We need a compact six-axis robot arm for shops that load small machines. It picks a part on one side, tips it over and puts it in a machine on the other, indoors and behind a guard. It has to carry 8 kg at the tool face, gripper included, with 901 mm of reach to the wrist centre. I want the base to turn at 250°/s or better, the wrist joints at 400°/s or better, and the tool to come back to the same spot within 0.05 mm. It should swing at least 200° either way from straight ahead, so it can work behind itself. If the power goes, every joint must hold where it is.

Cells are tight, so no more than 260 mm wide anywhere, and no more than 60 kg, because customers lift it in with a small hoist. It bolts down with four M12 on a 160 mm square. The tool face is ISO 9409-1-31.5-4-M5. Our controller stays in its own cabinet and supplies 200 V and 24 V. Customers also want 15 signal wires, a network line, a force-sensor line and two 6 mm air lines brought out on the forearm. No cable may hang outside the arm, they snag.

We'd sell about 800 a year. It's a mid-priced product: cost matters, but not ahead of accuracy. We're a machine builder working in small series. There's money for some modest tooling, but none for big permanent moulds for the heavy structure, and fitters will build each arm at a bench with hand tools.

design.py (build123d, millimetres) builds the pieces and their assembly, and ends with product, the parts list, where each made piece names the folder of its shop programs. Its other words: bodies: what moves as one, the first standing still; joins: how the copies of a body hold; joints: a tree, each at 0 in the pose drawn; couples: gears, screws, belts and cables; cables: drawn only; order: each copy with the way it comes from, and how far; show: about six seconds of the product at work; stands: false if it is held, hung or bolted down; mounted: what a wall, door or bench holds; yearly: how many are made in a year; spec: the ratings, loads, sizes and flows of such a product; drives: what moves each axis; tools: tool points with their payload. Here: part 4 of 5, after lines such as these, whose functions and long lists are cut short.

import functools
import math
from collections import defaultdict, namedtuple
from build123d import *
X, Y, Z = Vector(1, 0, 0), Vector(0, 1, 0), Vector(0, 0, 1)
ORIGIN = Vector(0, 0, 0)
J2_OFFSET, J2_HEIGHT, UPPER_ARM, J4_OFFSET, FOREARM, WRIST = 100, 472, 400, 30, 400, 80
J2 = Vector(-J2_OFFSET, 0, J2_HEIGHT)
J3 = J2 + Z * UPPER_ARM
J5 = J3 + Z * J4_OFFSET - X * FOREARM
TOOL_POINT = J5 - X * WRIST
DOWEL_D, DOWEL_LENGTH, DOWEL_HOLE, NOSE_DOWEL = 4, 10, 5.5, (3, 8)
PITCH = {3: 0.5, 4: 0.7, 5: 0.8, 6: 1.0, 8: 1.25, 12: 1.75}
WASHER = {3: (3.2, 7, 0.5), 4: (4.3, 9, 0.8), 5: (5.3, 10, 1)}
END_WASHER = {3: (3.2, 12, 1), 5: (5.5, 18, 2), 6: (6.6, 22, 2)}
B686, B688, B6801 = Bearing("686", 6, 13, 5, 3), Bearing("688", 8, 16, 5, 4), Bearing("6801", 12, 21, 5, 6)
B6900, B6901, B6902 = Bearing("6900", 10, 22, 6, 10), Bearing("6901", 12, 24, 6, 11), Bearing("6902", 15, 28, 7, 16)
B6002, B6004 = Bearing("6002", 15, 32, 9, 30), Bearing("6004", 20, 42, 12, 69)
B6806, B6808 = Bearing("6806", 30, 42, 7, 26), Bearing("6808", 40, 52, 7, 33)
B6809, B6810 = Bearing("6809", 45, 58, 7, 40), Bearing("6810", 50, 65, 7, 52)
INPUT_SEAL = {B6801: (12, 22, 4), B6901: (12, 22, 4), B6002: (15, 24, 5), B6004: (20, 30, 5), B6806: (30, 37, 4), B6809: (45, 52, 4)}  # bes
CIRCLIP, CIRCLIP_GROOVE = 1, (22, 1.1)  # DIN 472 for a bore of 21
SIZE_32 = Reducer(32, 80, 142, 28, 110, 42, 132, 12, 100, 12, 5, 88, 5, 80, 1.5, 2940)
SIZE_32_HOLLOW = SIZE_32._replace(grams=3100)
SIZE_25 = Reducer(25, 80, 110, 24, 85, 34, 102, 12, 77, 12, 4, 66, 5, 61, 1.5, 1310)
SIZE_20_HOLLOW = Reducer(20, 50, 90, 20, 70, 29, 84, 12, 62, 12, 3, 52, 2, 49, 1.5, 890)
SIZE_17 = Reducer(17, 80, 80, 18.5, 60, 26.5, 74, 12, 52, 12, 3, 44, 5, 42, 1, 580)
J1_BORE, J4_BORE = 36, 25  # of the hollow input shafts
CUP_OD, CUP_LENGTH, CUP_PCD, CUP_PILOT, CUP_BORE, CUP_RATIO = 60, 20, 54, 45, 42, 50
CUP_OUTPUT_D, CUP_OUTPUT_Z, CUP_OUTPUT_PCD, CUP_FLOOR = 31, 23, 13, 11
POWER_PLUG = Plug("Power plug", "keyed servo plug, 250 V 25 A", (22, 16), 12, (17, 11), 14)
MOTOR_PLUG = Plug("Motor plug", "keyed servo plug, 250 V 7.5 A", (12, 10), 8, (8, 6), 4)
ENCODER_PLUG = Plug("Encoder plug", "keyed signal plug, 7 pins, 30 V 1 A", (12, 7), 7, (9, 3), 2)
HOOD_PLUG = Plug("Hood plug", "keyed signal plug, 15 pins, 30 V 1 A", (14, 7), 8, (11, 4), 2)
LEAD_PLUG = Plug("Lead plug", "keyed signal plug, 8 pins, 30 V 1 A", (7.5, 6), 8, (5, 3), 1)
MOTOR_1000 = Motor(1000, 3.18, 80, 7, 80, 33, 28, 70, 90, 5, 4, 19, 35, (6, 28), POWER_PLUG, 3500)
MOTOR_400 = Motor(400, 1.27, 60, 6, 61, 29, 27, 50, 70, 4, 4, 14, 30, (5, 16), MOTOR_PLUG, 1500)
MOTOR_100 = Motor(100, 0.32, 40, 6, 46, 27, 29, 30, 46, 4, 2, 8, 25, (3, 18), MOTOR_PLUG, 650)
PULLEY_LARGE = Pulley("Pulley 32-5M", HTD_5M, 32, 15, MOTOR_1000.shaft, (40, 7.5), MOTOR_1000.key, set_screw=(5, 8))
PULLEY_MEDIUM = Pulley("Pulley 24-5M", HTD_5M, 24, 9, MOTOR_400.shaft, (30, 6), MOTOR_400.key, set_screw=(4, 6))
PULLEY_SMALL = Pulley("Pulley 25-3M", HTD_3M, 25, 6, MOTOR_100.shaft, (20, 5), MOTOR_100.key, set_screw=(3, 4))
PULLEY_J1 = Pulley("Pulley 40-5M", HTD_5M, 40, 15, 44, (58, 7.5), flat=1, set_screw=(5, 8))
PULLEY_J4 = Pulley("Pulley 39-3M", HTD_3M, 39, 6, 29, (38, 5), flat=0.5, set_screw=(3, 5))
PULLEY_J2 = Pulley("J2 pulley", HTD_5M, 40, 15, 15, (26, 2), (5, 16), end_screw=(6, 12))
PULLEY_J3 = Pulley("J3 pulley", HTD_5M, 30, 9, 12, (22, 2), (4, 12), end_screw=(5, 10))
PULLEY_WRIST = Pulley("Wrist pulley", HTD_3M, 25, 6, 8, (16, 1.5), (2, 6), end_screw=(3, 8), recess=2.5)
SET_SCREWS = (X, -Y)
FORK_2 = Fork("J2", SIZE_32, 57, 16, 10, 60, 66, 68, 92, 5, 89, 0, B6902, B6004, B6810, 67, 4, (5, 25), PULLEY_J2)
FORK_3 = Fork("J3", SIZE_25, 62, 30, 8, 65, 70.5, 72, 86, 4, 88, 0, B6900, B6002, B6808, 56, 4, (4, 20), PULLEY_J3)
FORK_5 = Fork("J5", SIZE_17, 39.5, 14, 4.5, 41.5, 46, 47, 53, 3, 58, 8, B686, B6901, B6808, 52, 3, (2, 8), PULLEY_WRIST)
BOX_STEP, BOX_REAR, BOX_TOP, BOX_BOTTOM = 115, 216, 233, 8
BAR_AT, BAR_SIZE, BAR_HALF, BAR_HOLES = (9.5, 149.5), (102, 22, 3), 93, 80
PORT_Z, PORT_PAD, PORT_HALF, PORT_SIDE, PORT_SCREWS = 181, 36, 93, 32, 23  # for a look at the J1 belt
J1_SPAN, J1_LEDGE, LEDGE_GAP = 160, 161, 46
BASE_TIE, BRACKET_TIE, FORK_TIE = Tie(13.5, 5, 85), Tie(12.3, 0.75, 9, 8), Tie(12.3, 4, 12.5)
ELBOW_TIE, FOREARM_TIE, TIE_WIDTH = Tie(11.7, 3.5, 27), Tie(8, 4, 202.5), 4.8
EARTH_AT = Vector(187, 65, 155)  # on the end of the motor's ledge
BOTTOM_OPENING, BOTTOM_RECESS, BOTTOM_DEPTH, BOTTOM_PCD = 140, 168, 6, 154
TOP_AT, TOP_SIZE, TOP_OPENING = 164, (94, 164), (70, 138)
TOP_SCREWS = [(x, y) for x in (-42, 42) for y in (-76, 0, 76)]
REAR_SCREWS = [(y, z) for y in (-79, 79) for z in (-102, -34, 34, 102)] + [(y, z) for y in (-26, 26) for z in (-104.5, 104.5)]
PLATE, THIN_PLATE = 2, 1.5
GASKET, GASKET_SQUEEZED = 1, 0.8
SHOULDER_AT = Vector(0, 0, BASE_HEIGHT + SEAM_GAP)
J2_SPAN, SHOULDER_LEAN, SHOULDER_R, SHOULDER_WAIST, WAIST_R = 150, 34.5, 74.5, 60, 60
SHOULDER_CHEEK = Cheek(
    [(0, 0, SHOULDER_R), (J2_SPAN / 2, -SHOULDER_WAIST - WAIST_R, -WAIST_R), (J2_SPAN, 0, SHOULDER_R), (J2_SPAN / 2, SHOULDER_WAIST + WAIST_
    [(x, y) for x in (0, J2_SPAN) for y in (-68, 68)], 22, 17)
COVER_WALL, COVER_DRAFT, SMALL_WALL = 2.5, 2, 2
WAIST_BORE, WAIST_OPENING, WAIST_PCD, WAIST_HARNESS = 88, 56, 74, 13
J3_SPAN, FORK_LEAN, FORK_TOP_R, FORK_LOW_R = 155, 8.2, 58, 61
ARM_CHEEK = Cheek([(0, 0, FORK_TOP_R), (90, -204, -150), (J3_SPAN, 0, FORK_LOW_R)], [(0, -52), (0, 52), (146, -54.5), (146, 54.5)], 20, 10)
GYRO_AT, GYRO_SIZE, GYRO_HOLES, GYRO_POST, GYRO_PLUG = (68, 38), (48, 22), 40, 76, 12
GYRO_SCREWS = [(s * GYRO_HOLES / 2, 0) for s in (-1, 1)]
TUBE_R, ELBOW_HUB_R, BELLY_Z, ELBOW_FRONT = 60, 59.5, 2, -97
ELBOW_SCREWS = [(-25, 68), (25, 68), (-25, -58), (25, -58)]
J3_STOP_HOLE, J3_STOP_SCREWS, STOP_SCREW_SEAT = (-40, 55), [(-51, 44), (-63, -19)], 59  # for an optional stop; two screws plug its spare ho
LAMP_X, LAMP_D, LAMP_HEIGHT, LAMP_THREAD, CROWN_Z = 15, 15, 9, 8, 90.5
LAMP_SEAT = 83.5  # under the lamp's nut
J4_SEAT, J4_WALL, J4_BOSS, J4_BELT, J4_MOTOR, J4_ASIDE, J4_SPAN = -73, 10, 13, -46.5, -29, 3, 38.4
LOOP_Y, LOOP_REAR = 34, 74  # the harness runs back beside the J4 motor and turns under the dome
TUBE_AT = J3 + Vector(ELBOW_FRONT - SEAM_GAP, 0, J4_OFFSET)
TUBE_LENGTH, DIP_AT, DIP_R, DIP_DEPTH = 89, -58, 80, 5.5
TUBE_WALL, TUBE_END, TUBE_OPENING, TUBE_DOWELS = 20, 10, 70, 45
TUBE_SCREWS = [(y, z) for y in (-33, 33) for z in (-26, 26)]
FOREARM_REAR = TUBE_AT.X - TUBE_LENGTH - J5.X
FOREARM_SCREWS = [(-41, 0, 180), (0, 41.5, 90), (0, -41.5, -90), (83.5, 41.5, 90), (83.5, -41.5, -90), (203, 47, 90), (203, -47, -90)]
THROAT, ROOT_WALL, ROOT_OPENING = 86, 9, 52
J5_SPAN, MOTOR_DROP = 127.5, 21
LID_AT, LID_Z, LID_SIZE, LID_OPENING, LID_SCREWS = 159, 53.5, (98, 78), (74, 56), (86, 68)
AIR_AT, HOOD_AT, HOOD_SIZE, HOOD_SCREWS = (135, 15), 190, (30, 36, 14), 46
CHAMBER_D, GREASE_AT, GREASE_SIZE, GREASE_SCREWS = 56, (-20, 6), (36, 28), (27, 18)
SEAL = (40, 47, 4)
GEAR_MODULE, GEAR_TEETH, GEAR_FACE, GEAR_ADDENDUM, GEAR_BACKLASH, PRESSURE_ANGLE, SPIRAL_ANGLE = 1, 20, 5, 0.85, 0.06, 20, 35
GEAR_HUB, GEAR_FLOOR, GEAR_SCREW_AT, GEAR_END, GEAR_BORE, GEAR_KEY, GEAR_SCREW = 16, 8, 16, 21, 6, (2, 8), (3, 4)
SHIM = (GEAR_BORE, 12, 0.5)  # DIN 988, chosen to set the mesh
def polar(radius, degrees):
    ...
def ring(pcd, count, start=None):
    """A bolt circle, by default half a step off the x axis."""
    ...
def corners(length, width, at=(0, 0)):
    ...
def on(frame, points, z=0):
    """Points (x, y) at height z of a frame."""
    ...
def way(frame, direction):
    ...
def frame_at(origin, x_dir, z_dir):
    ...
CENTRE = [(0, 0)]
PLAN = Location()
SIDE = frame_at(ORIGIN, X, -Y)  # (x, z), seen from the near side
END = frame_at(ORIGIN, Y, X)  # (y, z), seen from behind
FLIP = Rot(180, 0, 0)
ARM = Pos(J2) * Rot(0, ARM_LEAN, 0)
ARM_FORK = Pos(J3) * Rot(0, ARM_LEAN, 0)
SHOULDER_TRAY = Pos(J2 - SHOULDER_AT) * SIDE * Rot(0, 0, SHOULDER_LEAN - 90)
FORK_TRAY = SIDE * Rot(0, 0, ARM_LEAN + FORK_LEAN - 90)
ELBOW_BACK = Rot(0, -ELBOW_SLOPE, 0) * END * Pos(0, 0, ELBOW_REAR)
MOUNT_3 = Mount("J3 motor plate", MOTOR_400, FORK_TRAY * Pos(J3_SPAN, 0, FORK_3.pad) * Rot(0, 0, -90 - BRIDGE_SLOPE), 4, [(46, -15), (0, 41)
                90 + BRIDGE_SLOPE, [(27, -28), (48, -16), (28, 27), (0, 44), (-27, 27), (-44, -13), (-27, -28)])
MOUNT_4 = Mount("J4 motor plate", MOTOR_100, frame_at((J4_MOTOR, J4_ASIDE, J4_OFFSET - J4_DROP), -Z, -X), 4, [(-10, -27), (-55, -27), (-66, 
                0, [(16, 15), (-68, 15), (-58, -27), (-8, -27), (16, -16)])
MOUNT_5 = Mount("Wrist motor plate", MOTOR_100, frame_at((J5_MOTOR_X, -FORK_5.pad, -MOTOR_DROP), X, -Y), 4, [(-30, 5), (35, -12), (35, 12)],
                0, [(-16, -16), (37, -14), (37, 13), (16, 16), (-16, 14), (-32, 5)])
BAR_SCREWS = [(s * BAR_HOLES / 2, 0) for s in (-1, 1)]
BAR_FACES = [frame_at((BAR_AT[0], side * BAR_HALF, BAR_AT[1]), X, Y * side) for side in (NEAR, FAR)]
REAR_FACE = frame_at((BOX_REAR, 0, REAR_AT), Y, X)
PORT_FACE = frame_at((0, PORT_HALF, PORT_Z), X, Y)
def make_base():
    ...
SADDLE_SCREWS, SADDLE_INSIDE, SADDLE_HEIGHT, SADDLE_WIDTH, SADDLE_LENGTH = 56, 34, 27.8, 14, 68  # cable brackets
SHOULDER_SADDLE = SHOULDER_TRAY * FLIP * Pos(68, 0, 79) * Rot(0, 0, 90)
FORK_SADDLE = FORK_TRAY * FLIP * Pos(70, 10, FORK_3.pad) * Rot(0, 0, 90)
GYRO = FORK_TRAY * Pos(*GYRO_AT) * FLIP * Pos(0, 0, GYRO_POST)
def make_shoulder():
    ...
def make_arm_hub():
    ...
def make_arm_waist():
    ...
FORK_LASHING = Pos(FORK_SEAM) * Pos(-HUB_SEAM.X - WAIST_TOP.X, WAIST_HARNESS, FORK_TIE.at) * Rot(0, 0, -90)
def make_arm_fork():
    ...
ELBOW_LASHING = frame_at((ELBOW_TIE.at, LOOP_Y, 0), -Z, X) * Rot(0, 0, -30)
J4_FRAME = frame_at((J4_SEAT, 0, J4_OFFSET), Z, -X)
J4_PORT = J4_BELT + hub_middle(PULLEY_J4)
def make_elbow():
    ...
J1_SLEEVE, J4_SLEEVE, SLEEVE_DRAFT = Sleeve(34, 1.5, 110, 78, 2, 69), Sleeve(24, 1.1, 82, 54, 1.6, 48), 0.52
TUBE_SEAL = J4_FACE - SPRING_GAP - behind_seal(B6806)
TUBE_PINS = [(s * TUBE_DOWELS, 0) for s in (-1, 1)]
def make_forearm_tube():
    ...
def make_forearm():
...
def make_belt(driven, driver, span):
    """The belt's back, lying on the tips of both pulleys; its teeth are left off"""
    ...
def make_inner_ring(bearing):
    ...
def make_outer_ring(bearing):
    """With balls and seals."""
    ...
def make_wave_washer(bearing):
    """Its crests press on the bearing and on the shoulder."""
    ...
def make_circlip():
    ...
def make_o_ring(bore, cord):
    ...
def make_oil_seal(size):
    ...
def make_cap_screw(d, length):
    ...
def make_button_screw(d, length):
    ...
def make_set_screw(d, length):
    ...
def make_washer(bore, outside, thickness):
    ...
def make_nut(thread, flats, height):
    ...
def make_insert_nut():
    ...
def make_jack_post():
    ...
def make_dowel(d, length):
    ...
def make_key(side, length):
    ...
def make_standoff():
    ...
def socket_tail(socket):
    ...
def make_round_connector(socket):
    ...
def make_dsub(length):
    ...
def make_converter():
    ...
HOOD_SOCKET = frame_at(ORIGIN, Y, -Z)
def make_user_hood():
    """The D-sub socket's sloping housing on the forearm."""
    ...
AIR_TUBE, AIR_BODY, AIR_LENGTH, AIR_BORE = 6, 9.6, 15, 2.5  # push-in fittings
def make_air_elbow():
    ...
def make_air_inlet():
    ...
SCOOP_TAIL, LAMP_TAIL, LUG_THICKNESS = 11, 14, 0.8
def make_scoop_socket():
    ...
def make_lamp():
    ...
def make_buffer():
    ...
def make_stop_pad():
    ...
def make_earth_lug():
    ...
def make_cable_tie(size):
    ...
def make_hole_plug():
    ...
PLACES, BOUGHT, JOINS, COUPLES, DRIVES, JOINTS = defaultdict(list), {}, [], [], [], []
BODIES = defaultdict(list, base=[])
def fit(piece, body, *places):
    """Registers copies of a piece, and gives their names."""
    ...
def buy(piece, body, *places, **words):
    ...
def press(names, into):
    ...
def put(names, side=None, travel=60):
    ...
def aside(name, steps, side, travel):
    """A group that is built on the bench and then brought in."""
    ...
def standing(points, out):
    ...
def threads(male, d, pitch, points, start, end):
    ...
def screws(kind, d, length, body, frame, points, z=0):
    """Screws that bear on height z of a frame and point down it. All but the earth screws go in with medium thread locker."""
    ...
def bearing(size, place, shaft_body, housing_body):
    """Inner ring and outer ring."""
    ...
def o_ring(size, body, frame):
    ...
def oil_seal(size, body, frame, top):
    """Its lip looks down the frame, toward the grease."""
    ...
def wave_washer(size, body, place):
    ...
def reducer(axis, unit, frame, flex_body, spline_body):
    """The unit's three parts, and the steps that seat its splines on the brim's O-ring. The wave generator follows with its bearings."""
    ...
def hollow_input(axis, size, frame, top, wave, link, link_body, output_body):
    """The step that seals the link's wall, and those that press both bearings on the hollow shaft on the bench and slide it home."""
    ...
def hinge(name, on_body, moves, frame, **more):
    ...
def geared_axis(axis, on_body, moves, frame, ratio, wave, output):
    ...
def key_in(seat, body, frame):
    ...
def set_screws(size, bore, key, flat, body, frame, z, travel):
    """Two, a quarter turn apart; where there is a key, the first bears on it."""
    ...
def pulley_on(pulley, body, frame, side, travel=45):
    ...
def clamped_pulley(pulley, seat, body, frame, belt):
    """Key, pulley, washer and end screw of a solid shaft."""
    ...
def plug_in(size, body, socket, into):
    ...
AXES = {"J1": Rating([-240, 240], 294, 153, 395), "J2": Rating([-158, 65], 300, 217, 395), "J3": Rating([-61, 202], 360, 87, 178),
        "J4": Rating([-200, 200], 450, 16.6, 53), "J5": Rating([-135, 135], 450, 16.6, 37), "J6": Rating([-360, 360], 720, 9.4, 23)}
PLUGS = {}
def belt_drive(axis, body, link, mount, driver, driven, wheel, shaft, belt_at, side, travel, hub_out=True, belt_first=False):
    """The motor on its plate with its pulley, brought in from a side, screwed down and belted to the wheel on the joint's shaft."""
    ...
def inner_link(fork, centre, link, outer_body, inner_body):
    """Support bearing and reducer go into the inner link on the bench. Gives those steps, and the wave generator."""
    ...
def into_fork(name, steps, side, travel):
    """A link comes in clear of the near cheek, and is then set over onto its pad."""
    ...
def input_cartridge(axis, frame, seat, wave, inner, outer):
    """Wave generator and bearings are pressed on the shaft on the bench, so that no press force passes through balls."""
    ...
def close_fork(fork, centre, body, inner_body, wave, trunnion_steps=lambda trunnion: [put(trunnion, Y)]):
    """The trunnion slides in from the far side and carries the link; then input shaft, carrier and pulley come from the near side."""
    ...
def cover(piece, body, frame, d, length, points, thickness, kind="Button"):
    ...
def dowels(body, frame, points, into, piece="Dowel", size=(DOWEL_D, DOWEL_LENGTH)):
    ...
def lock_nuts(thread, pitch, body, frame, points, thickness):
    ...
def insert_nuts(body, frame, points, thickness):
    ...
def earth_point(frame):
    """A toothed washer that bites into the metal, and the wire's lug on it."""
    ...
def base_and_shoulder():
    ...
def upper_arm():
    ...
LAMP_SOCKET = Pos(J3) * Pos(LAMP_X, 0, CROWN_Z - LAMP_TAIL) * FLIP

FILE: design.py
def elbow_and_tube():
    link, frame, tube_frame = Pos(J3), Pos(J3) * J4_FRAME, Pos(TUBE_AT) * END * FLIP
    elbow, tube = fit("Elbow", "elbow", link), fit("Forearm tube", "forearm", Pos(TUBE_AT))
    elbow_steps, elbow_wave = inner_link(FORK_3, J3, elbow, "upper arm", "elbow")
    wheel, fork_steps = close_fork(FORK_3, J3, "upper arm", "elbow", elbow_wave)
    _, spline, wave, unit_steps = reducer("J4", SIZE_20_HOLLOW, frame, "elbow", "forearm")
    rear_seal, shaft_steps = hollow_input("J4", B6806, frame, SIZE_20_HOLLOW.length, wave, elbow, "elbow", "forearm")
    sealed_tube = [put(tube), put(press(oil_seal(INPUT_SEAL[B6806], "forearm", tube_frame, -TUBE_SEAL), tube), X, 20),
                   put(wave_washer(B6806, "forearm", frame * Pos(0, 0, SIZE_20_HOLLOW.length + B6806.width)), X, 20)]
    geared_axis("J4", "elbow", "forearm", frame, SIZE_20_HOLLOW.ratio + 1, wave, spline)
    belt_at = J3 + Vector(J4_BELT, 0, J4_OFFSET)
    roll_wheel, roll_steps = pulley_on(PULLEY_J4, "J4 input", frame * J4_WHEEL, X, 140)
    lamp = buy("Lamp", "elbow", link * Pos(LAMP_X, 0, CROWN_Z), bought="panel indicator lamp 24 V 0.5 W, thread M8x1", material="PC", finish="#e8480f plastic", grams=6,
               threads=threads(True, LAMP_THREAD, 1, CENTRE, 0, -LAMP_TAIL))
    bench = [put(elbow), *elbow_steps, screws("Button", 5, 6, "elbow", link * SIDE, J3_STOP_SCREWS, STOP_SCREW_SEAT)]
    return [*into_fork("elbow", bench, Z, 140), *fork_steps,
            *belt_drive("J3", "upper arm", ARM_FORK, MOUNT_3, PULLEY_MEDIUM, PULLEY_J3, wheel, "J3 input", J3 - Y * FORK_3.belt, -Y, 150, hub_out=False),
            rear_seal, *unit_steps, *shaft_steps, *roll_steps,
            *belt_drive("J4", "elbow", link, MOUNT_4, PULLEY_SMALL, PULLEY_J4, roll_wheel, "J4 input", belt_at, X, 150, hub_out=False, belt_first=True),
            screws("Set", 6, 5, "elbow", link, [(J4_PORT, 0)], J4_OFFSET + TUBE_R - 0.2), put(lamp, Z, 25),
            lock_nuts(LAMP_THREAD, 1, "elbow", link * Pos(0, 0, CROWN_Z), [(LAMP_X, 0)], CROWN_Z - LAMP_SEAT), plug_in(LEAD_PLUG, "elbow", LAMP_SOCKET, lamp),
            *aside("tube", sealed_tube, -X, 30), screws("Cap", 3, 25, "forearm", tube_frame, ring(SIZE_20_HOLLOW.inner_pcd, SIZE_20_HOLLOW.inner_count), TUBE_WALL),
            put(fit("J4 cable sleeve", "forearm", tube_frame * Pos(0, 0, TUBE_WALL + J4_SLEEVE.thickness) * FLIP), -X, 160),
            screws("Button", 3, 6, "forearm", tube_frame, sleeve_screws(J4_SLEEVE), TUBE_WALL + J4_SLEEVE.thickness),
            dowels("forearm", tube_frame * Pos(0, 0, TUBE_LENGTH), TUBE_PINS, tube)]


def gear_seat(seat, body, shaft_frame, gear_frame):
    """A mitre gear's shim and key."""
    shim = buy("Shim", body, gear_frame * Pos(0, 0, GEAR_END), bought="shim ring DIN 988 {} x {} x {}".format(*SHIM), material="steel DC01", finish="steel")
    return [put(shim, way(gear_frame, -Z), 20), key_in(seat, body, shaft_frame)]


def mitre_gear(piece, hand, body, frame):
    """The gear, and the steps that tighten its set screws."""
    holes = [{"male": False, "d": GEAR_SCREW[0], "pitch": PITCH[GEAR_SCREW[0]], "from": list(out * GEAR_HUB / 2 + Z * GEAR_SCREW_AT), "to": list(out * 2.5 + Z * GEAR_SCREW_AT)}
             for out in SET_SCREWS]
    gear = buy(piece, body, frame, bought=f"hardened and ground spiral mitre gear, module {GEAR_MODULE}, {GEAR_TEETH} teeth, {hand} hand, keyed bore {GEAR_BORE}",
               material="steel C45", finish="steel", threads=holes)
    return gear, set_screws(GEAR_SCREW, GEAR_BORE, GEAR_KEY, 0, body, frame, GEAR_SCREW_AT, 8)


def forearm_and_wrist():
    link = Pos(J5)
    nose_frame, cross_frame, pinion_frame = link * J6_FRAME, link * SIDE * FLIP, link * frame_at(ORIGIN, -Z, -X)
    shaft_frame, root = pinion_frame * Pos(0, 0, J6_APEX) * FLIP, link * END * FLIP
    forearm, wrist, nose = fit("Forearm", "forearm", link), fit("Wrist body", "wrist", link), fit("Wrist nose", "wrist", nose_frame)
    caps = buy("Hole plug", "forearm", *standing(on(root, TUBE_SCREWS, -THROAT), -X), bought="blanking plug for an 11 mm hole", material="rubber EPDM", finish="white plastic")
    wrist_steps, wrist_wave = inner_link(FORK_5, J5, wrist, "forearm", "wrist")

    words = {"bought": f"strain wave reducer size 17, {CUP_RATIO}:1, flat cup type with crossed roller bearing", "material": "alloy steel 42CrMo4", "finish": "steel"}
    spline = buy("J6 circular spline", "wrist", nose_frame, grams=220, **words)
    flex = buy("J6 flexspline", "flange", nose_frame, grams=110, threads=threads(False, 3, PITCH[3], OUTPUT_SCREWS, CUP_OUTPUT_Z, CUP_OUTPUT_Z - 5.5), **words)
    wave = buy("J6 wave generator", "J6 input", shaft_frame, grams=50, **words)
    geared_axis("J6", "wrist", "flange", nose_frame, -CUP_RATIO, wave, flex)
    wave_seat, pinion_seat = J6_SHAFT[1]
    cartridge = input_cartridge("J6", shaft_frame, wave_seat, wave, bearing(B686, shaft_frame * Pos(0, 0, -B686.width), "J6 input", "flange"),
                                bearing(B688, shaft_frame * Pos(0, 0, J6_COLLAR), "J6 input", "wrist"))
    pinion, pinion_screws = mitre_gear("Mitre gear", "right", "J6 input", pinion_frame)
    cross_gear, cross_screws = mitre_gear("Left-hand mitre gear", "left", "J6 cross shaft", cross_frame)
    seal = oil_seal(SEAL, "wrist", nose_frame, SEAL_SEAT)
    # The output's dowels are pressed on the bench, with an anvil in the empty cup.
    pinned_unit = [put(flex + spline), dowels("flange", nose_frame * Pos(0, 0, CUP_OUTPUT_Z), OUTPUT_PINS, flex)]
    bench = [put(wrist), dowels("wrist", nose_frame, NOSE_PINS, wrist, "Nose dowel", NOSE_DOWEL),
             put(wave_washer(B688, "wrist", shaft_frame * Pos(0, 0, J6_COLLAR + B688.width)), -X, 20),
             *aside("J6 shaft", cartridge + gear_seat(pinion_seat, "J6 input", shaft_frame, pinion_frame), -X, 50),
             put(o_ring(CUP_O_RING, "wrist", nose_frame), -X, 30), *aside("J6 reducer", pinned_unit, -X, 30), put(fit("Tool flange", "flange", nose_frame), -X, 15),
             screws("Cap", 3, 8, "flange", nose_frame, OUTPUT_SCREWS, RECESS_FLOOR),
             *aside("nose", [put(nose), put(press(seal, nose), X, 35)], -X, 45), screws("Cap", 3, 35, "wrist", nose_frame, NOSE_SCREWS, NOSE_SCREW_SEAT),
             {"put": pinion, "path": [list(X * 15), list(Y * 70)]}, *pinion_screws,
             *wrist_steps, put(fit("Grease gasket", "wrist", link * GREASE_FACE), -Z, 10),
             *cover("Grease cover", "wrist", link * GREASE_FACE * Pos(0, 0, GASKET_SQUEEZED), 3, 8, corners(*GREASE_SCREWS), THIN_PLATE)]

    def cross_shaft(trunnion):
        cross, body = fit("Cross shaft", "J6 cross shaft", cross_frame), "J6 cross shaft"
        rings = [bearing(B6801, cross_frame * Pos(0, 0, z), body, "forearm") for z in CROSS_BEARINGS]
        clip = buy("Circlip", "forearm", cross_frame * Pos(0, 0, CIRCLIP_AT), bought=f"circlip DIN 472 {B6801.od} x {CIRCLIP}", material="spring steel",
                   finish="blackened steel", flexible=True)
        JOINS.append([*clip, *trunnion, "snap"])
        filling = [put(trunnion), *aside("cross shaft", [put(cross), *(put(press(inner, cross) + outer, side, 30) for (inner, outer), side in zip(rings, (-Y, Y)))], -Y, 45),
                   put(wave_washer(B6801, "forearm", cross_frame * Pos(0, 0, CIRCLIP_AT + CIRCLIP) * Rot(0, 0, 60)), -Y, 25), put(clip, -Y, 25),
                   put(press(oil_seal(INPUT_SEAL[B6801], "forearm", cross_frame, CROSS_TOP), trunnion), Y, 20),
                   *gear_seat(CROSS_SHAFT[1][0], body, cross_frame, cross_frame), put(cross_gear, -Y, 25), *cross_screws]
        group, way_in = aside("J5 trunnion", filling, Y, 70)
        return [group, {**way_in, "lead": -120, "at": list(J5)}]  # the spiral teeth turn into mesh

    wheel, fork_steps = close_fork(FORK_5, J5, "forearm", "wrist", wrist_wave, cross_shaft)
    # The cross shaft runs in the forearm's trunnion, so the J6 motor also follows J5 turn for turn; here it counts from the wrist
    hinge("J6 cross shaft", "wrist", "J6 cross shaft", cross_frame)
    COUPLES.append({"follows": "J6 cross shaft", "drive": "J6 input", "ratio": -1, "between": cross_gear + pinion})
    cross_wheel, cross_steps = clamped_pulley(PULLEY_WRIST, CROSS_SHAFT[1][1], "J6 cross shaft", cross_frame, FORK_5.belt)
    steps = [put(forearm, -X, 20), screws("Cap", 5, 18, "forearm", root, TUBE_SCREWS, ROOT_WALL - FOREARM_REAR), put(press(caps, forearm), -X, 15),
             *into_fork("wrist", bench, -X, 110), *fork_steps, *cross_steps,
             *belt_drive("J5", "forearm", link, MOUNT_5, PULLEY_SMALL, PULLEY_WRIST, wheel, "J5 input", J5 - Y * FORK_5.belt, -Y, 120),
             *belt_drive("J6", "forearm", link * FLIP, MOUNT_5, PULLEY_SMALL, PULLEY_WRIST, cross_wheel, "J6 cross shaft", J5 + Y * FORK_5.belt, Y, 120)]
    DRIVES[-1]["with"] = "J5"
    return steps


REAR_PANEL = REAR_FACE * Pos(0, 0, PLATE)
TOP_SEAT, BOTTOM_SEAT = Pos(TOP_AT, 0, BOX_TOP), Pos(0, 0, BOTTOM_DEPTH) * FLIP
TOP_FACE, BOTTOM_FACE = (seat * Pos(0, 0, GASKET_SQUEEZED) for seat in (TOP_SEAT, BOTTOM_SEAT))
BATTERY = TOP_FACE * Pos(0, 0, PLATE - STANDOFF) * FLIP
LID = Pos(J5) * Pos(LID_AT, 0, LID_Z)
MANIFOLD, HOOD = LID * Pos(MANIFOLD_AT, 0), LID * Pos(HOOD_AT - LID_AT, 0, THIN_PLATE)
EARTH_POINTS = Pos(EARTH_AT) * END, REAR_FACE * Pos(PLATE_EARTH) * Rot(0, 180, 0)
FOREARM_COVERS = [Pos(J5) * turn * SIDE * Pos(0, 0, FORK_5.rim) for turn in (PLAN, FLIP)]
SCOOP_SOCKETS = [frame * SCOOP_FACE * Pos(0, 0, -SCOOP_TAIL) * FLIP for frame in FOREARM_COVERS]
BRACKETS = Pos(SHOULDER_AT) * SHOULDER_SADDLE, ARM_FORK * FORK_SADDLE
UNDER_BRACKETS = [frame * frame_at((0, -BRACKET_TIE.at, SADDLE_HEIGHT - BRACKET_TIE.bundle), -Z, -Y) for frame in BRACKETS]


def electrics_and_covers():
    panel = [put(fit("Connector plate", "base", REAR_FACE))]
    for s in (POWER, SIGNAL, DATA, AIR):
        panel += [put(buy(s.name, "base", *(REAR_PANEL * Pos(p) for p in s.places), bought=s.bought, finish="black plastic", grams=s.grams,
                          threads=threads(True, s.thread, s.pitch, CENTRE, 0, -socket_tail(s))), X, 25), lock_nuts(s.thread, s.pitch, "base", REAR_PANEL, s.places, PLATE)]
    for name, at, bought, finish in (("Brake connector", BRAKE_AT, "D-sub 15 brake release socket with shorting plug", "#cfc4a8 plastic"),
                                     ("User connector", USER_AT, "D-sub 15 socket with cap", "#4a4a44 plastic")):
        posts = buy("Jack post", "base", *(REAR_PANEL * Pos(*p, 2) * Rot(0, 0, 90) for p in dsub_screws(at)), bought="D-sub jack post 4-40 UNC with M3 stud",
                    material="brass C360", finish="nickel", threads=threads(True, 3, PITCH[3], CENTRE, 0, -JACK_POST[2]))
        panel += [put(buy(name, "base", REAR_PANEL * Pos(at), bought=bought, finish=finish, grams=25), X, 15), put(posts, X, 15), insert_nuts("base", REAR_PANEL, dsub_screws(at), PLATE)]
    stack = WASHER[4][2] + LUG_THICKNESS
    panel += [screws("Button", 4, 8, "base", REAR_PANEL, [PLATE_EARTH]), *earth_point(EARTH_POINTS[1]),
              put(buy("Nut M4", "base", EARTH_POINTS[1] * Pos(0, 0, stack), bought="ISO4032 M4", finish="zinc steel"), -X, 10)]

    top = fit("Top cover", "base", TOP_FACE)
    posts = buy("Standoff", "base", *standing(on(TOP_FACE, corners(*BATTERY_HOLES), PLATE), -Z), bought=f"STANDOFF M3x{STANDOFF}", finish="zinc steel")
    board = fit("Battery board", "base", BATTERY)
    converter = buy("Converter", "base", BATTERY * Pos(CONVERTER_X, 0, BOARD), bought="24 V to 5 V converter, 1 A, with three solder pins", finish="black plastic", grams=2)
    # The standoffs are clinched into the sheet, and the converter's pins are soldered into the board
    battery = [put(top), put(press(posts, top), Z, 15), *aside("battery board", [put(board), put(press(converter, board), -Z, 10)], -Z, 45),
               screws("Button", 3, 6, "base", BATTERY, corners(*BATTERY_HOLES), BOARD)]

    lid_top = LID * Pos(0, 0, THIN_PLATE)
    words = {"finish": "nickel", "grams": 6, "threads": threads(True, AIR_THREAD, PITCH[AIR_THREAD], CENTRE, 0, -AIR_STUD)}
    elbows = buy("Air elbow", "forearm", *(MANIFOLD * Pos(p) for p in AIR_OUTLETS), bought="swivel push-in elbow for 6 mm tube, M5 with sealing ring", **words)
    inlets = buy("Air inlet", "forearm", *(MANIFOLD * Pos(p) * END for p in AIR_INLETS), bought="straight push-in fitting for 6 mm tube, M5 with sealing ring", **words)
    hood = buy("User hood", "forearm", HOOD, bought="D-sub 15 socket in a sloping housing", finish="white plastic", grams=15)
    lid = [put(fit("Air manifold", "forearm", MANIFOLD)), put(inlets, X, 10), *cover("Forearm lid", "forearm", LID, 3, 6, [(MANIFOLD_AT + x, y) for x, y in MANIFOLD_SCREWS], THIN_PLATE),
           put(elbows, Z, 20), put(hood, Z, 15), screws("Button", 3, 8, "forearm", lid_top, HOOD_HOLES, 2), insert_nuts("forearm", lid_top, HOOD_HOLES, THIN_PLATE),
           plug_in(HOOD_PLUG, "forearm", HOOD * HOOD_SOCKET, hood)]

    steps = [*cover("Gyro board", "upper arm", ARM_FORK * GYRO, 3, 6, GYRO_SCREWS, BOARD)]
    for body, frame in zip(("shoulder", "upper arm"), BRACKETS):
        steps += cover("Cable bracket", body, frame, 4, 8, [(s * SADDLE_SCREWS / 2, 0) for s in (-1, 1)], THIN_PLATE, "Cap")
    steps += [*earth_point(EARTH_POINTS[0]), screws("Cap", 4, 8, "base", EARTH_POINTS[0], CENTRE, stack)]
    for face in BAR_FACES:
        steps += cover("Side bar", "base", face, 6, 12, BAR_SCREWS, BAR_SIZE[2], "Cap")
    lashings = [("Base", "base", "Base-1", Pos(0, 0, BASE_TIE.at)), ("Bracket", "shoulder", "Cable bracket-1", UNDER_BRACKETS[0]),
                ("Fork", "upper arm", "Arm fork-1", ARM_FORK * FORK_LASHING), ("Elbow", "elbow", "Elbow-1", Pos(J3) * ELBOW_LASHING),
                ("Forearm", "forearm", "Forearm-1", frame_at(J5 + X * FOREARM_TIE.at, Z, X))]
    for kind, body, anchor, place in lashings:
        tie = buy(f"{kind} cable tie", body, place, bought=f"cable tie {TIE_WIDTH} wide", material="PA6", finish="white plastic")
        JOINS.append([*tie, anchor, "tie"])
        steps.append({"put": tie, "in_place": "tied"})
    steps += [*aside("connector plate", panel, X, 30), screws("Button", 4, 8, "base", REAR_PANEL, REAR_SCREWS),
              put(fit("Top gasket", "base", TOP_SEAT), Z, 10), *aside("top cover", battery, Z, 40), screws("Button", 4, 10, "base", TOP_FACE, TOP_SCREWS, PLATE),
              *cover("Port cover", "base", PORT_FACE, 3, 6, corners(PORT_SCREWS, PORT_SCREWS), THIN_PLATE),
              put(fit("Bottom gasket", "base", BOTTOM_SEAT), -Z, 10), *cover("Bottom cover", "base", BOTTOM_FACE, 4, 10, ring(BOTTOM_PCD, 4), PLATE),
              *aside("lid", lid, Z, 30), screws("Button", 3, 6, "forearm", lid_top, corners(*LID_SCREWS)),
              *cover("Elbow cover", "elbow", Pos(J3) * ELBOW_BACK, 3, 6, ELBOW_SCREWS, SMALL_WALL)]
    for turn, arm_cover in ((PLAN, "Arm belt cover"), (FLIP, "Arm cable cover")):
        steps += cover("Shoulder cover", "shoulder", Pos(SHOULDER_AT) * SHOULDER_TRAY * turn * Pos(0, 0, FORK_2.rim), 4, 10, SHOULDER_CHEEK.screws, COVER_WALL)
        steps += cover(arm_cover, "upper arm", ARM_FORK * FORK_TRAY * turn * Pos(0, 0, FORK_3.rim), 4, 10, ARM_CHEEK.screws, COVER_WALL)
    for name, frame, tail in zip(("near", "far"), FOREARM_COVERS, SCOOP_SOCKETS):
        face, out = frame * SCOOP_FACE, way(frame * SCOOP_FACE, Z)
        socket = buy("Scoop socket", "forearm", face, bought="M8 panel socket", finish="#30301c plastic", grams=6, threads=threads(True, 8, 0.5, CENTRE, 0, -SCOOP_TAIL))
        nut = buy("Panel nut", "forearm", face * Pos(0, 0, -SMALL_WALL - 0.07) * FLIP, bought="panel nut M8x0.5, 10 across flats", finish="brass", material="brass C360",
                  threads=threads(False, 8, 0.5, CENTRE, 0, 2))
        bench = [put(fit("Forearm cover", "forearm", frame)), put(socket, out, 15), put(nut, -out, 15), plug_in(LEAD_PLUG, "forearm", tail, socket)]
        steps += [*aside(f"{name} forearm cover", bench, way(frame, Z), 40), screws("Button", 3, 8, "forearm", frame, FOREARM_SCREWS, SMALL_WALL)]
    return steps


ORDER = [*base_and_shoulder(), *upper_arm(), *elbow_and_tube(), *forearm_and_wrist(), *electrics_and_covers()]


# ================================================================ Harness

def point(frame, x, y, z):
    return (frame * Pos(x, y, z)).position


# The bundle's middle line, as corners (body, point, bend radius). It crosses J1 to J4 on their axes, where it twists.
TRUNK = [("base", Z * BASE_TIE.at, 0), ("shoulder", Z * 290, 27), ("shoulder", Vector(-8, 94.5, 308), 27), ("shoulder", point(UNDER_BRACKETS[0], 0, 0, 38), 60),
         ("shoulder", J2 + Y * 94.5, 27), ("upper arm", J2 + Y * WAIST_HARNESS, 27), ("upper arm", point(ARM, 0, WAIST_HARNESS, 198), 25),
         ("upper arm", point(ARM_FORK, 53, 87.5, -168), 24), ("upper arm", point(UNDER_BRACKETS[1], 0, 0, TIE_WIDTH / 2), 60), ("upper arm", J3 + Y * 87.5, 24),
         ("elbow", J3 + Y * LOOP_Y, 24), ("elbow", J3 + Vector(LOOP_REAR, LOOP_Y, 0), 22.5), ("elbow", J3 + Vector(LOOP_REAR, 0, J4_OFFSET), 22.5),
         ("forearm", J5 + X * FOREARM_REAR, 0)]
AT_J1, AT_J2, IN_FORK, IN_ELBOW, AT_J4 = 0, 5, 7, 10, 12
BEND = 3.4  # cable diameters


def lane(offset, last, ahead, body):
    """One cable's corners beside the middle line, up to a corner of the trunk and some way beyond it."""
    offset, heading = Vector(*offset), Z
    path = [(TRUNK[0][0], TRUNK[0][1] + offset, 0)]
    for (owner, corner, radius), (_, following, _) in zip(TRUNK[1:last + 1], TRUNK[2:]):
        onward = (following - corner).normalized()
        mitre, inward = (heading + onward).normalized(), (onward - heading * onward.dot(heading)).normalized()
        path.append((owner, corner + offset - heading * (offset.dot(mitre) / heading.dot(mitre)), radius - offset.dot(inward)))
        offset, heading = offset - mitre * (2 * offset.dot(mitre)), onward
    return [*path, (body, path[-1][1] + heading * ahead, 0)]


def cable(d, finish, path):
    """Rounds the corners (body, point, radius) of a cable's way."""
    through = [[path[0][0], path[0][1], (path[1][1] - path[0][1]).normalized()]]
    for (_, before, _), (body, corner, radius), (_, after, _) in zip(path, path[1:], path[2:]):
        a, b = (corner - before).normalized(), (after - corner).normalized()
        reach = max((radius or BEND * d) * math.tan(math.radians(a.get_angle(b)) / 2), 2)
        through += [[body, corner - a * reach, a], [body, corner + b * reach, b]]
    through.append([path[-1][0], path[-1][1], (path[-1][1] - path[-2][1]).normalized()])
    return {"d": d, "finish": finish, "through": [[body, [round(v, 2) for v in p], [round(v, 4) for v in t]] for body, p, t in through]}


def run(body, *points):
    return [(body, Vector(p), 0) for p in points]


def pin(socket, k=0, place=0, count=1):
    """Where a cable leaves a round connector, inside the plate."""
    spread = polar(min(socket.thread / 2 - 4, 8) if count > 1 else 0, 360 * k / count)
    return point(REAR_PANEL, socket.places[place][0] + spread.X, socket.places[place][1] + spread.Y, -socket_tail(socket))


def arm_cable(d, finish, start, offset, last, ahead, body, *tail):
    """From the connector plate past the J1 motor, up the trunk, and on through the tail's corners."""
    level = BASE_TIE.at - 32 - offset[0]
    drop = [(100, start.Y, start.Z), (96, start.Y * 0.9, 140)] if start.Z > J1_LEDGE else [(112, start.Y, start.Z)]
    head = run("base", start, *drop, (56, offset[1], level), (*offset, level))
    return cable(d, finish, head + lane(offset, last, ahead, body) + run(body, *tail))


def plug_top(size, socket, lead):
    return point(socket, 0, 0, size.height + lead), point(socket, 0, 0, size.height)


def plug_side(size, socket, lead):
    edge = math.copysign(size.size[0] / 2, lead)
    return point(socket, edge + lead, 0, size.height / 2), point(socket, edge, 0, size.height / 2)

def harness():
    power, signal, user, air = "#d9701a plastic", "#2f8a3c plastic", "grey plastic", "#2a6fd0 plastic"
    p = [pin(POWER, k, count=7) for k in range(7)]
    earth, plate_earth = (point(frame, 0, -12, WASHER[4][2] + LUG_THICKNESS) for frame in EARTH_POINTS)
    s = [pin(SIGNAL, k, count=9) for k in range(9)]
    j1_encoder, j2 = plug_side(*PLUGS["J1"][1], 42), [plug_top(*PLUGS["J2"][k], 26) for k in (0, 1)]
    gyro, brake, j4 = ARM_FORK * GYRO, point(REAR_PANEL, *BRAKE_AT, -6), [plug_side(*plug, -18) for plug in PLUGS["J4"]]
    ports = [point(MANIFOLD, *(inlet + X * AIR_LENGTH)) for inlet in AIR_INLETS]
    return [
        cable(7, power, run("base", p[0], *plug_side(*PLUGS["J1"][0], -50))),
        cable(3, signal, run("base", s[6], (j1_encoder[0].X, s[6].Y, s[6].Z), *j1_encoder)),
        arm_cable(7, power, p[1], (9.9, 1.05), AT_J1, 205, "shoulder", j2[0][0] - Z * 52, *j2[0]),
        arm_cable(3, signal, s[0], (10, 6.3), AT_J1, 203, "shoulder", j2[1][0] - Z * 52, *j2[1]),
        arm_cable(4.5, power, p[2], (-9.6, -0.6), AT_J2, 194, "upper arm", *plug_side(*PLUGS["J3"][0], 36)),
        arm_cable(3, signal, s[1], (-8.4, 3.6), AT_J2, 194, "upper arm", *plug_side(*PLUGS["J3"][1], 36)),
        arm_cable(4, user, s[2], (9.2, -4.5), IN_FORK, 40, "upper arm", point(gyro, 36, 0, 14), point(gyro, GYRO_PLUG, 0, 19), point(gyro, GYRO_PLUG, 0, BOARD)),
        arm_cable(4, power, p[3], (6, -7.6), IN_ELBOW, 56, "elbow", j4[0][0] + X * 30 - Z * 8, *j4[0]),
        arm_cable(3, signal, s[3], (1.6, -8.7), IN_ELBOW, 48, "elbow", *j4[1]),
        arm_cable(4, user, s[4], (3.5, 7.4), IN_ELBOW, 62, "elbow", *plug_top(LEAD_PLUG, LAMP_SOCKET, 7)),
        arm_cable(4, power, p[4], (2.7, -5.2), AT_J4, 280, "forearm", *plug_top(*PLUGS["J5"][0], 16)),
        arm_cable(3, signal, s[5], (-0.8, -5.8), AT_J4, 280, "forearm", *plug_top(*PLUGS["J5"][1], 16)),
        arm_cable(4, power, p[5], (5.5, -2.3), AT_J4, 280, "forearm", *plug_top(*PLUGS["J6"][0], 16)),
        arm_cable(3, signal, s[7], (-3.6, -4.6), AT_J4, 280, "forearm", *plug_top(*PLUGS["J6"][1], 16)),
        arm_cable(4.5, user, point(REAR_PANEL, *USER_AT, -6), (0, -1.7), AT_J4, 284, "forearm", plug_top(HOOD_PLUG, HOOD * HOOD_SOCKET, 0)[1]),
        *(arm_cable(d, user, pin(DATA, place=k), offset, AT_J4, 291, "forearm", *plug_top(LEAD_PLUG, SCOOP_SOCKETS[k], 55))
          for k, (d, offset) in enumerate(((3.5, (0, 5.6)), (3, (-5.4, -2.1))))),
        *(arm_cable(AIR_TUBE, air, pin(AIR, place=k), (x, 2.3), AT_J4, 291, "forearm", ports[k] + X * 25, ports[k]) for k, x in enumerate((-3.5, 3.5))),
        cable(5, user, run("base", brake, (196, brake.Y + 8, brake.Z - 10), (160, 70, 120), (160, 70, p[6].Z), p[6])),
        cable(2.5, "green yellow plastic", run("base", pin(POWER), (earth.X, pin(POWER).Y, pin(POWER).Z), earth - Z * 20, earth)),
        cable(2.5, "green yellow plastic", run("base", pin(POWER), pin(POWER) - X * 11, pin(POWER) - X * 11 + Z * 27, plate_earth)),
        cable(4, user, run("base", point(BATTERY, *BATTERY_PLUG, BOARD), point(BATTERY, *BATTERY_PLUG, 22), (196, -70, 196), (196, -70, 134), (176, s[8].Y, s[8].Z), s[8])),
    ]


def copies(piece, shape):
    return [place * shape for place in PLACES[piece]]


if __name__ == "__main__":
    assembly = Compound(children=[
        *copies("Base", make_base()),  # Base
        *copies("Shoulder", make_shoulder()),  # Shoulder
        *copies("J1 carrier", make_j1_carrier()),  # J1 carrier
        *copies("Pulley 40-5M", make_pulley_40_5m()),  # Pulley 40-5M
        *copies("J1 motor plate", make_j1_motor_plate()),  # J1 motor plate
        *copies("Pulley 32-5M", make_pulley_32_5m()),  # Pulley 32-5M
        *copies("J1 cable sleeve", make_j1_cable_sleeve()),  # J1 cable sleeve
        *copies("Centre cover", make_centre_cover()),  # Centre cover
        *copies("Arm hub", make_arm_hub()),  # Arm hub
        *copies("Arm waist", make_arm_waist()),  # Arm waist
        *copies("Arm fork", make_arm_fork()),  # Arm fork
        *copies("J2 shaft", make_j2_shaft()),  # J2 shaft
        *copies("J2 carrier", make_j2_carrier()),  # J2 carrier
        *copies("J2 trunnion", make_j2_trunnion()),  # J2 trunnion
        *copies("J2 pulley", make_j2_pulley()),  # J2 pulley
        *copies("J2 motor plate", make_j2_motor_plate()),  # J2 motor plate
        *copies("Elbow", make_elbow()),  # Elbow
        *copies("Forearm tube", make_forearm_tube()),  # Forearm tube
        *copies("J3 shaft", make_j3_shaft()),  # J3 shaft
        *copies("J3 carrier", make_j3_carrier()),  # J3 carrier
        *copies("J3 trunnion", make_j3_trunnion()),  # J3 trunnion
        *copies("J3 pulley", make_j3_pulley()),  # J3 pulley
        *copies("Pulley 24-5M", make_pulley_24_5m()),  # Pulley 24-5M
        *copies("Pulley 39-3M", make_pulley_39_3m()),  # Pulley 39-3M
        *copies("J3 motor plate", make_j3_motor_plate()),  # J3 motor plate
        *copies("J4 motor plate", make_j4_motor_plate()),  # J4 motor plate
        *copies("Pulley 25-3M", make_pulley_25_3m()),  # Pulley 25-3M
        *copies("J4 cable sleeve", make_j4_cable_sleeve()),  # J4 cable sleeve
        *copies("Forearm", make_forearm()),  # Forearm
        *copies("Wrist body", make_wrist_body()),  # Wrist body
        *copies("Wrist nose", make_wrist_nose()),  # Wrist nose
        *copies("J6 shaft", make_j6_shaft()),  # J6 shaft
        *copies("Tool flange", make_tool_flange()),  # Tool flange
        *copies("Grease gasket", make_grease_gasket()),  # Grease gasket
        *copies("Grease cover", make_grease_cover()),  # Grease cover
        *copies("J5 shaft", make_j5_shaft()),  # J5 shaft
        *copies("J5 carrier", make_j5_carrier()),  # J5 carrier
        *copies("J5 trunnion", make_j5_trunnion()),  # J5 trunnion
        *copies("Cross shaft", make_cross_shaft()),  # Cross shaft
        *copies("Wrist pulley", make_wrist_pulley()),  # Wrist pulley
        *copies("Wrist motor plate", make_wrist_motor_plate()),  # Wrist motor plate
        *copies("Connector plate", make_connector_plate()),  # Connector plate
        *copies("Top cover", make_top_cover()),  # Top cover
        *copies("Battery board", make_battery_board()),  # Battery board
        *copies("Air manifold", make_air_manifold()),  # Air manifold
        *copies("Forearm lid", make_forearm_lid()),  # Forearm lid
        *copies("Gyro board", make_gyro_board()),  # Gyro board
        *copies("Cable bracket", make_cable_bracket()),  # Cable bracket
        *copies("Side bar", make_side_bar()),  # Side bar
        *copies("Top gasket", make_top_gasket()),  # Top gasket
        *copies("Port cover", make_port_cover()),  # Port cover
        *copies("Bottom gasket", make_bottom_gasket()),  # Bottom gasket
        *copies("Bottom cover", make_bottom_cover()),  # Bottom cover
        *copies("Elbow cover", make_elbow_cover()),  # Elbow cover
        *copies("Shoulder cover", make_shoulder_cover()),  # Shoulder cover
        *copies("Arm belt cover", make_arm_belt_cover()),  # Arm belt cover
        *copies("Arm cable cover", make_arm_cable_cover()),  # Arm cable cover
        *copies("Forearm cover", make_forearm_cover()),  # Forearm cover
        *copies("Air elbow", make_air_elbow()),  # Air elbow
        *copies("Air fitting", make_round_connector(AIR)),  # Air fitting
        *copies("Air inlet", make_air_inlet()),  # Air inlet
        *copies("Base cable tie", make_cable_tie(BASE_TIE)),  # Base cable tie
        *copies("Bearing 686 inner", make_inner_ring(B686)),  # Bearing 686 inner
        *copies("Bearing 686 outer", make_outer_ring(B686)),  # Bearing 686 outer
        *copies("Bearing 688 inner", make_inner_ring(B688)),  # Bearing 688 inner
        *copies("Bearing 688 outer", make_outer_ring(B688)),  # Bearing 688 outer
        *copies("Bearing 6002 inner", make_inner_ring(B6002)),  # Bearing 6002 inner
        *copies("Bearing 6002 outer", make_outer_ring(B6002)),  # Bearing 6002 outer
        *copies("Bearing 6004 inner", make_inner_ring(B6004)),  # Bearing 6004 inner
        *copies("Bearing 6004 outer", make_outer_ring(B6004)),  # Bearing 6004 outer
        *copies("Bearing 6801 inner", make_inner_ring(B6801)),  # Bearing 6801 inner
        *copies("Bearing 6801 outer", make_outer_ring(B6801)),  # Bearing 6801 outer
        *copies("Bearing 6806 inner", make_inner_ring(B6806)),  # Bearing 6806 inner
        *copies("Bearing 6806 outer", make_outer_ring(B6806)),  # Bearing 6806 outer
        *copies("Bearing 6808 inner", make_inner_ring(B6808)),  # Bearing 6808 inner
        *copies("Bearing 6808 outer", make_outer_ring(B6808)),  # Bearing 6808 outer
        *copies("Bearing 6809 inner", make_inner_ring(B6809)),  # Bearing 6809 inner
        *copies("Bearing 6809 outer", make_outer_ring(B6809)),  # Bearing 6809 outer
        *copies("Bearing 6810 inner", make_inner_ring(B6810)),  # Bearing 6810 inner
        *copies("Bearing 6810 outer", make_outer_ring(B6810)),  # Bearing 6810 outer
        *copies("Bearing 6900 inner", make_inner_ring(B6900)),  # Bearing 6900 inner
        *copies("Bearing 6900 outer", make_outer_ring(B6900)),  # Bearing 6900 outer
        *copies("Bearing 6901 inner", make_inner_ring(B6901)),  # Bearing 6901 inner
        *copies("Bearing 6901 outer", make_outer_ring(B6901)),  # Bearing 6901 outer
        *copies("Bearing 6902 inner", make_inner_ring(B6902)),  # Bearing 6902 inner
        *copies("Bearing 6902 outer", make_outer_ring(B6902)),  # Bearing 6902 outer
        *copies("Bracket cable tie", make_cable_tie(BRACKET_TIE)),  # Bracket cable tie
        *copies("Brake connector", make_dsub(43)),  # Brake connector
        *copies("Buffer", make_buffer()),  # Buffer
        *copies("Circlip", make_circlip()),  # Circlip
        *copies("Converter", make_converter()),  # Converter
        *copies("Data connector", make_round_connector(DATA)),  # Data connector
        *copies("Dowel", make_dowel(DOWEL_D, DOWEL_LENGTH)),  # Dowel
        *copies("Earth lug", make_earth_lug()),  # Earth lug
        *copies("Elbow cable tie", make_cable_tie(ELBOW_TIE)),  # Elbow cable tie
        *copies("Encoder plug", make_plug(ENCODER_PLUG)),  # Encoder plug
        *copies("End washer M3", make_washer(*END_WASHER[3])),  # End washer M3
        *copies("End washer M5", make_washer(*END_WASHER[5])),  # End washer M5
        *copies("End washer M6", make_washer(*END_WASHER[6])),  # End washer M6
        *copies("Forearm cable tie", make_cable_tie(FOREARM_TIE)),  # Forearm cable tie
        *copies("Fork cable tie", make_cable_tie(FORK_TIE)),  # Fork cable tie
        *copies("Hole plug", make_hole_plug()),  # Hole plug
        *copies("Hood plug", make_plug(HOOD_PLUG)),  # Hood plug
        *copies("Insert nut M3", make_insert_nut()),  # Insert nut M3
        *copies("J1 belt", make_belt(PULLEY_J1, PULLEY_LARGE, J1_SPAN)),  # J1 belt
        *copies("J1 circular spline", make_circular_spline(SIZE_32_HOLLOW)),  # J1 circular spline
        *copies("J1 flexspline", make_flexspline(SIZE_32_HOLLOW)),  # J1 flexspline
        *copies("J1 wave generator", make_hollow_wave_generator(SIZE_32, B6809, J1_BORE, SIZE_32.length - SIZE_32.recess, PULLEY_J1, J1_WHEEL)),  # J1 wave generator
        *copies("J2 belt", make_belt(PULLEY_J2, PULLEY_LARGE, J2_SPAN)),  # J2 belt
        *copies("J2 circular spline", make_circular_spline(SIZE_32)),  # J2 circular spline
        *copies("J2 flexspline", make_flexspline(SIZE_32)),  # J2 flexspline
        *copies("J2 wave generator", make_fork_wave_generator(FORK_2)),  # J2 wave generator
        *copies("J3 belt", make_belt(PULLEY_J3, PULLEY_MEDIUM, J3_SPAN)),  # J3 belt
        *copies("J3 circular spline", make_circular_spline(SIZE_25)),  # J3 circular spline
        *copies("J3 flexspline", make_flexspline(SIZE_25)),  # J3 flexspline
        *copies("J3 wave generator", make_fork_wave_generator(FORK_3)),  # J3 wave generator
        *copies("J4 belt", make_belt(PULLEY_J4, PULLEY_SMALL, J4_SPAN)),  # J4 belt
        *copies("J4 circular spline", make_circular_spline(SIZE_20_HOLLOW)),  # J4 circular spline
        *copies("J4 flexspline", make_flexspline(SIZE_20_HOLLOW)),  # J4 flexspline
        *copies("J4 wave generator", make_hollow_wave_generator(SIZE_20_HOLLOW, B6806, J4_BORE, SIZE_20_HOLLOW.length, PULLEY_J4, J4_WHEEL)),  # J4 wave generator
        *copies("J5 belt", make_belt(PULLEY_WRIST, PULLEY_SMALL, J5_SPAN)),  # J5 belt
        *copies("J5 circular spline", make_circular_spline(SIZE_17)),  # J5 circular spline
        *copies("J5 flexspline", make_flexspline(SIZE_17)),  # J5 flexspline
        *copies("J5 wave generator", make_fork_wave_generator(FORK_5)),  # J5 wave generator
        *copies("J6 belt", make_belt(PULLEY_WRIST, PULLEY_SMALL, J5_SPAN)),  # J6 belt
        *copies("J6 circular spline", make_cup_circular_spline()),  # J6 circular spline
        *copies("J6 flexspline", make_cup_flexspline()),  # J6 flexspline
        *copies("J6 wave generator", make_wave_generator(CUP_BORE, B686, J6_KEY, 0, 3, J6_WAVE)),  # J6 wave generator
        *copies("Jack post", make_jack_post()),  # Jack post
        *copies("Key 2x6", make_key(2, 6)),  # Key 2x6
        *copies("Key 2x8", make_key(2, 8)),  # Key 2x8
        *copies("Key 3x18", make_key(3, 18)),  # Key 3x18
        *copies("Key 4x12", make_key(4, 12)),  # Key 4x12
        *copies("Key 4x20", make_key(4, 20)),  # Key 4x20
        *copies("Key 5x16", make_key(5, 16)),  # Key 5x16
        *copies("Key 5x25", make_key(5, 25)),  # Key 5x25
        *copies("Key 6x28", make_key(6, 28)),  # Key 6x28
        *copies("Lamp", make_lamp()),  # Lamp
        *copies("Lead plug", make_plug(LEAD_PLUG)),  # Lead plug
        *copies("Left-hand mitre gear", make_mitre_gear(-1)),  # Left-hand mitre gear
        *copies("Lock nut M8", make_nut(LAMP_THREAD, 13, 4)),  # Lock nut M8
        *copies("Lock nut M12", make_nut(DATA.thread, DATA.flats, DATA.nut)),  # Lock nut M12
        *copies("Lock nut M20", make_nut(SIGNAL.thread, SIGNAL.flats, SIGNAL.nut)),  # Lock nut M20
        *copies("Lock nut M32", make_nut(POWER.thread, POWER.flats, POWER.nut)),  # Lock nut M32
        *copies("Mitre gear", make_mitre_gear(1)),  # Mitre gear
        *copies("Motor 100 W brake", make_motor_brake(MOTOR_100)),  # Motor 100 W brake
        *copies("Motor 100 W encoder", make_motor_encoder(MOTOR_100)),  # Motor 100 W encoder
        *copies("Motor 100 W rotor", make_motor_rotor(MOTOR_100)),  # Motor 100 W rotor
        *copies("Motor 100 W stator", make_motor_case(MOTOR_100)),  # Motor 100 W stator
        *copies("Motor 400 W brake", make_motor_brake(MOTOR_400)),  # Motor 400 W brake
        *copies("Motor 400 W encoder", make_motor_encoder(MOTOR_400)),  # Motor 400 W encoder
        *copies("Motor 400 W rotor", make_motor_rotor(MOTOR_400)),  # Motor 400 W rotor
        *copies("Motor 400 W stator", make_motor_case(MOTOR_400)),  # Motor 400 W stator
        *copies("Motor 1000 W brake", make_motor_brake(MOTOR_1000)),  # Motor 1000 W brake
        *copies("Motor 1000 W encoder", make_motor_encoder(MOTOR_1000)),  # Motor 1000 W encoder
        *copies("Motor 1000 W rotor", make_motor_rotor(MOTOR_1000)),  # Motor 1000 W rotor
        *copies("Motor 1000 W stator", make_motor_case(MOTOR_1000)),  # Motor 1000 W stator
        *copies("Motor plug", make_plug(MOTOR_PLUG)),  # Motor plug
        *copies("Nose dowel", make_dowel(*NOSE_DOWEL)),  # Nose dowel
        *copies("Nut M4", make_nut(4, 7, 3.2)),  # Nut M4
        *copies("O-ring 41x1.5", make_o_ring(41, 1.5)),  # O-ring 41x1.5
        *copies("O-ring 47x1", make_o_ring(47, 1)),  # O-ring 47x1
        *copies("O-ring 54.5x1", make_o_ring(54.5, 1)),  # O-ring 54.5x1
        *copies("O-ring 62x1", make_o_ring(62, 1)),  # O-ring 62x1
        *copies("O-ring 63x1.5", make_o_ring(63, 1.5)),  # O-ring 63x1.5
        *copies("O-ring 72x1.5", make_o_ring(72, 1.5)),  # O-ring 72x1.5
        *copies("O-ring 85x1.5", make_o_ring(85, 1.5)),  # O-ring 85x1.5
        *copies("O-ring 88x1.5", make_o_ring(88, 1.5)),  # O-ring 88x1.5
        *copies("O-ring 116x1.5", make_o_ring(116, 1.5)),  # O-ring 116x1.5
        *copies("Oil seal 12", make_oil_seal(INPUT_SEAL[B6901])),  # Oil seal 12
        *copies("Oil seal 15", make_oil_seal(INPUT_SEAL[B6002])),  # Oil seal 15
        *copies("Oil seal 20", make_oil_seal(INPUT_SEAL[B6004])),  # Oil seal 20
        *copies("Oil seal 30", make_oil_seal(INPUT_SEAL[B6806])),  # Oil seal 30
        *copies("Oil seal 40", make_oil_seal(SEAL)),  # Oil seal 40
        *copies("Oil seal 45", make_oil_seal(INPUT_SEAL[B6809])),  # Oil seal 45
        *copies("Oil seal 60", make_oil_seal(output_seal(SIZE_17))),  # Oil seal 60
        *copies("Oil seal 70", make_oil_seal(output_seal(SIZE_20_HOLLOW))),  # Oil seal 70
        *copies("Oil seal 85", make_oil_seal(output_seal(SIZE_25))),  # Oil seal 85
        *copies("Oil seal 110", make_oil_seal(output_seal(SIZE_32))),  # Oil seal 110
        *copies("Panel nut", make_nut(8, 10, 2)),  # Panel nut
        *copies("Power connector", make_round_connector(POWER)),  # Power connector
        *copies("Power plug", make_plug(POWER_PLUG)),  # Power plug
        *copies("Scoop socket", make_scoop_socket()),  # Scoop socket
        *copies("Shim", make_washer(*SHIM)),  # Shim
        *copies("Signal connector", make_round_connector(SIGNAL)),  # Signal connector
        *copies("Standoff", make_standoff()),  # Standoff
        *copies("Stop pad", make_stop_pad()),  # Stop pad
        *copies("Toothed lock washer", make_washer(*WASHER[4])),  # Toothed lock washer
        *copies("User connector", make_dsub(22)),  # User connector
        *copies("User hood", make_user_hood()),  # User hood
        *copies("Washer M3", make_washer(*WASHER[3])),  # Washer M3
        *copies("Washer M4", make_washer(*WASHER[4])),  # Washer M4
        *copies("Washer M5", make_washer(*WASHER[5])),  # Washer M5
        *copies("Wave washer 16", make_wave_washer(B688)),  # Wave washer 16
        *copies("Wave washer 21", make_wave_washer(B6801)),  # Wave washer 21
        *copies("Wave washer 24", make_wave_washer(B6901)),  # Wave washer 24
        *copies("Wave washer 32", make_wave_washer(B6002)),  # Wave washer 32
        *copies("Wave washer 42", make_wave_washer(B6004)),  # Wave washer 42
        *copies("Wave washer 58", make_wave_washer(B6809)),  # Wave washer 58
        *copies("Button screw M3x6", make_button_screw(3, 6)),  # Button screw M3x6
        *copies("Button screw M3x8", make_button_screw(3, 8)),  # Button screw M3x8
        *copies("Button screw M4x8", make_button_screw(4, 8)),  # Button screw M4x8
        *copies("Button screw M4x10", make_button_screw(4, 10)),  # Button screw M4x10
        *copies("Button screw M4x12", make_button_screw(4, 12)),  # Button screw M4x12
        *copies("Button screw M5x6", make_button_screw(5, 6)),  # Button screw M5x6
        *copies("Button screw M5x10", make_button_screw(5, 10)),  # Button screw M5x10
        *copies("Button screw M6x12", make_button_screw(6, 12)),  # Button screw M6x12
        *copies("Cap screw M3x8", make_cap_screw(3, 8)),  # Cap screw M3x8
        *copies("Cap screw M3x10", make_cap_screw(3, 10)),  # Cap screw M3x10
        *copies("Cap screw M3x16", make_cap_screw(3, 16)),  # Cap screw M3x16
        *copies("Cap screw M3x25", make_cap_screw(3, 25)),  # Cap screw M3x25
        *copies("Cap screw M3x35", make_cap_screw(3, 35)),  # Cap screw M3x35
        *copies("Cap screw M4x8", make_cap_screw(4, 8)),  # Cap screw M4x8
        *copies("Cap screw M4x10", make_cap_screw(4, 10)),  # Cap screw M4x10
        *copies("Cap screw M4x12", make_cap_screw(4, 12)),  # Cap screw M4x12
        *copies("Cap screw M4x20", make_cap_screw(4, 20)),  # Cap screw M4x20
        *copies("Cap screw M4x30", make_cap_screw(4, 30)),  # Cap screw M4x30
        *copies("Cap screw M5x12", make_cap_screw(5, 12)),  # Cap screw M5x12
        *copies("Cap screw M5x14", make_cap_screw(5, 14)),  # Cap screw M5x14
        *copies("Cap screw M5x18", make_cap_screw(5, 18)),  # Cap screw M5x18
        *copies("Cap screw M5x25", make_cap_screw(5, 25)),  # Cap screw M5x25
        *copies("Cap screw M5x30", make_cap_screw(5, 30)),  # Cap screw M5x30
        *copies("Cap screw M5x40", make_cap_screw(5, 40)),  # Cap screw M5x40
        *copies("Cap screw M6x12", make_cap_screw(6, 12)),  # Cap screw M6x12
        *copies("Cap screw M6x20", make_cap_screw(6, 20)),  # Cap screw M6x20
        *copies("Set screw M3x4", make_set_screw(3, 4)),  # Set screw M3x4
        *copies("Set screw M3x5", make_set_screw(3, 5)),  # Set screw M3x5
        *copies("Set screw M4x6", make_set_screw(4, 6)),  # Set screw M4x6
        *copies("Set screw M5x8", make_set_screw(5, 8)),  # Set screw M5x8
        *copies("Set screw M6x5", make_set_screw(6, 5)),  # Set screw M6x5
    ])

WHITE, CHAMPAGNE, BLUE = "#ecedf0 paint", "#d6d0ba paint", "#1b1f9c paint"
MADE = [
    ("aluminium A356", WHITE, ["Base", "Shoulder", "Arm hub", "Arm waist", "Arm fork", "Elbow", "Forearm tube", "Forearm"]),
    ("aluminium A356", BLUE, ["Wrist body"]),
    ("aluminium 6061-T6", BLUE, ["Wrist nose"]),
    ("aluminium 6061-T6", "aluminium", ["Air manifold", "Pulley 40-5M", "Pulley 32-5M", "Pulley 24-5M", "Pulley 39-3M", "Pulley 25-3M"]),
    ("aluminium 6061-T6", "aluminium", ["J2 pulley", "J3 pulley", "Wrist pulley"]),
    ("aluminium 6061-T6", CHAMPAGNE, ["Centre cover"]),
    ("steel C45", "blackened steel", ["J1 carrier", "J2 carrier", "J3 carrier", "J5 carrier", "J2 trunnion", "J3 trunnion", "J5 trunnion"]),
    ("steel C45", "steel", ["J2 shaft", "J3 shaft", "J5 shaft", "J6 shaft", "Cross shaft"]),
    ("stainless steel 303", "stainless steel", ["Tool flange"]),
    ("acetal (POM)", "white plastic", ["J1 cable sleeve", "J4 cable sleeve"]),
    ("ABS V0", CHAMPAGNE, ["Shoulder cover", "Arm belt cover", "Arm cable cover", "Elbow cover", "Forearm cover"]),
    ("mild steel S235", "zinc steel", ["J1 motor plate", "J2 motor plate", "J3 motor plate", "J4 motor plate", "Wrist motor plate"]),
    ("steel DC01", WHITE, ["Connector plate"]),
    ("steel DC01", "#77787c paint", ["Top cover", "Forearm lid"]),
    ("steel DC01", "#96979b paint", ["Side bar"]),
    ("steel DC01", BLUE, ["Grease cover"]),
    ("steel DC01", "zinc steel", ["Bottom cover", "Port cover", "Cable bracket"]),
    ("rubber CR", "black rubber", ["Top gasket", "Bottom gasket", "Grease gasket"]),
    ("FR4", "green", ["Gyro board", "Battery board"]),
]


def pose(seconds, *angles):
    return {"move": dict(zip(AXES, angles)), "seconds": seconds}


product = {
    "name": "Six-axis robot arm, 8 kg, 901 mm",
    "yearly": 800,
    "pieces": {**{name: {"folder": name.lower().replace(" ", "_").replace("-", "_"), "material": material, "finish": finish}
                  for material, finish, names in MADE for name in names}, **BOUGHT},
    "bodies": dict(BODIES),
    "joins": JOINS,
    "joints": JOINTS,
    "couples": COUPLES,
    "drives": DRIVES,
    "tools": [{"on": "Tool flange-1", "at": list(TOOL_POINT), "payload_kg": 8}],
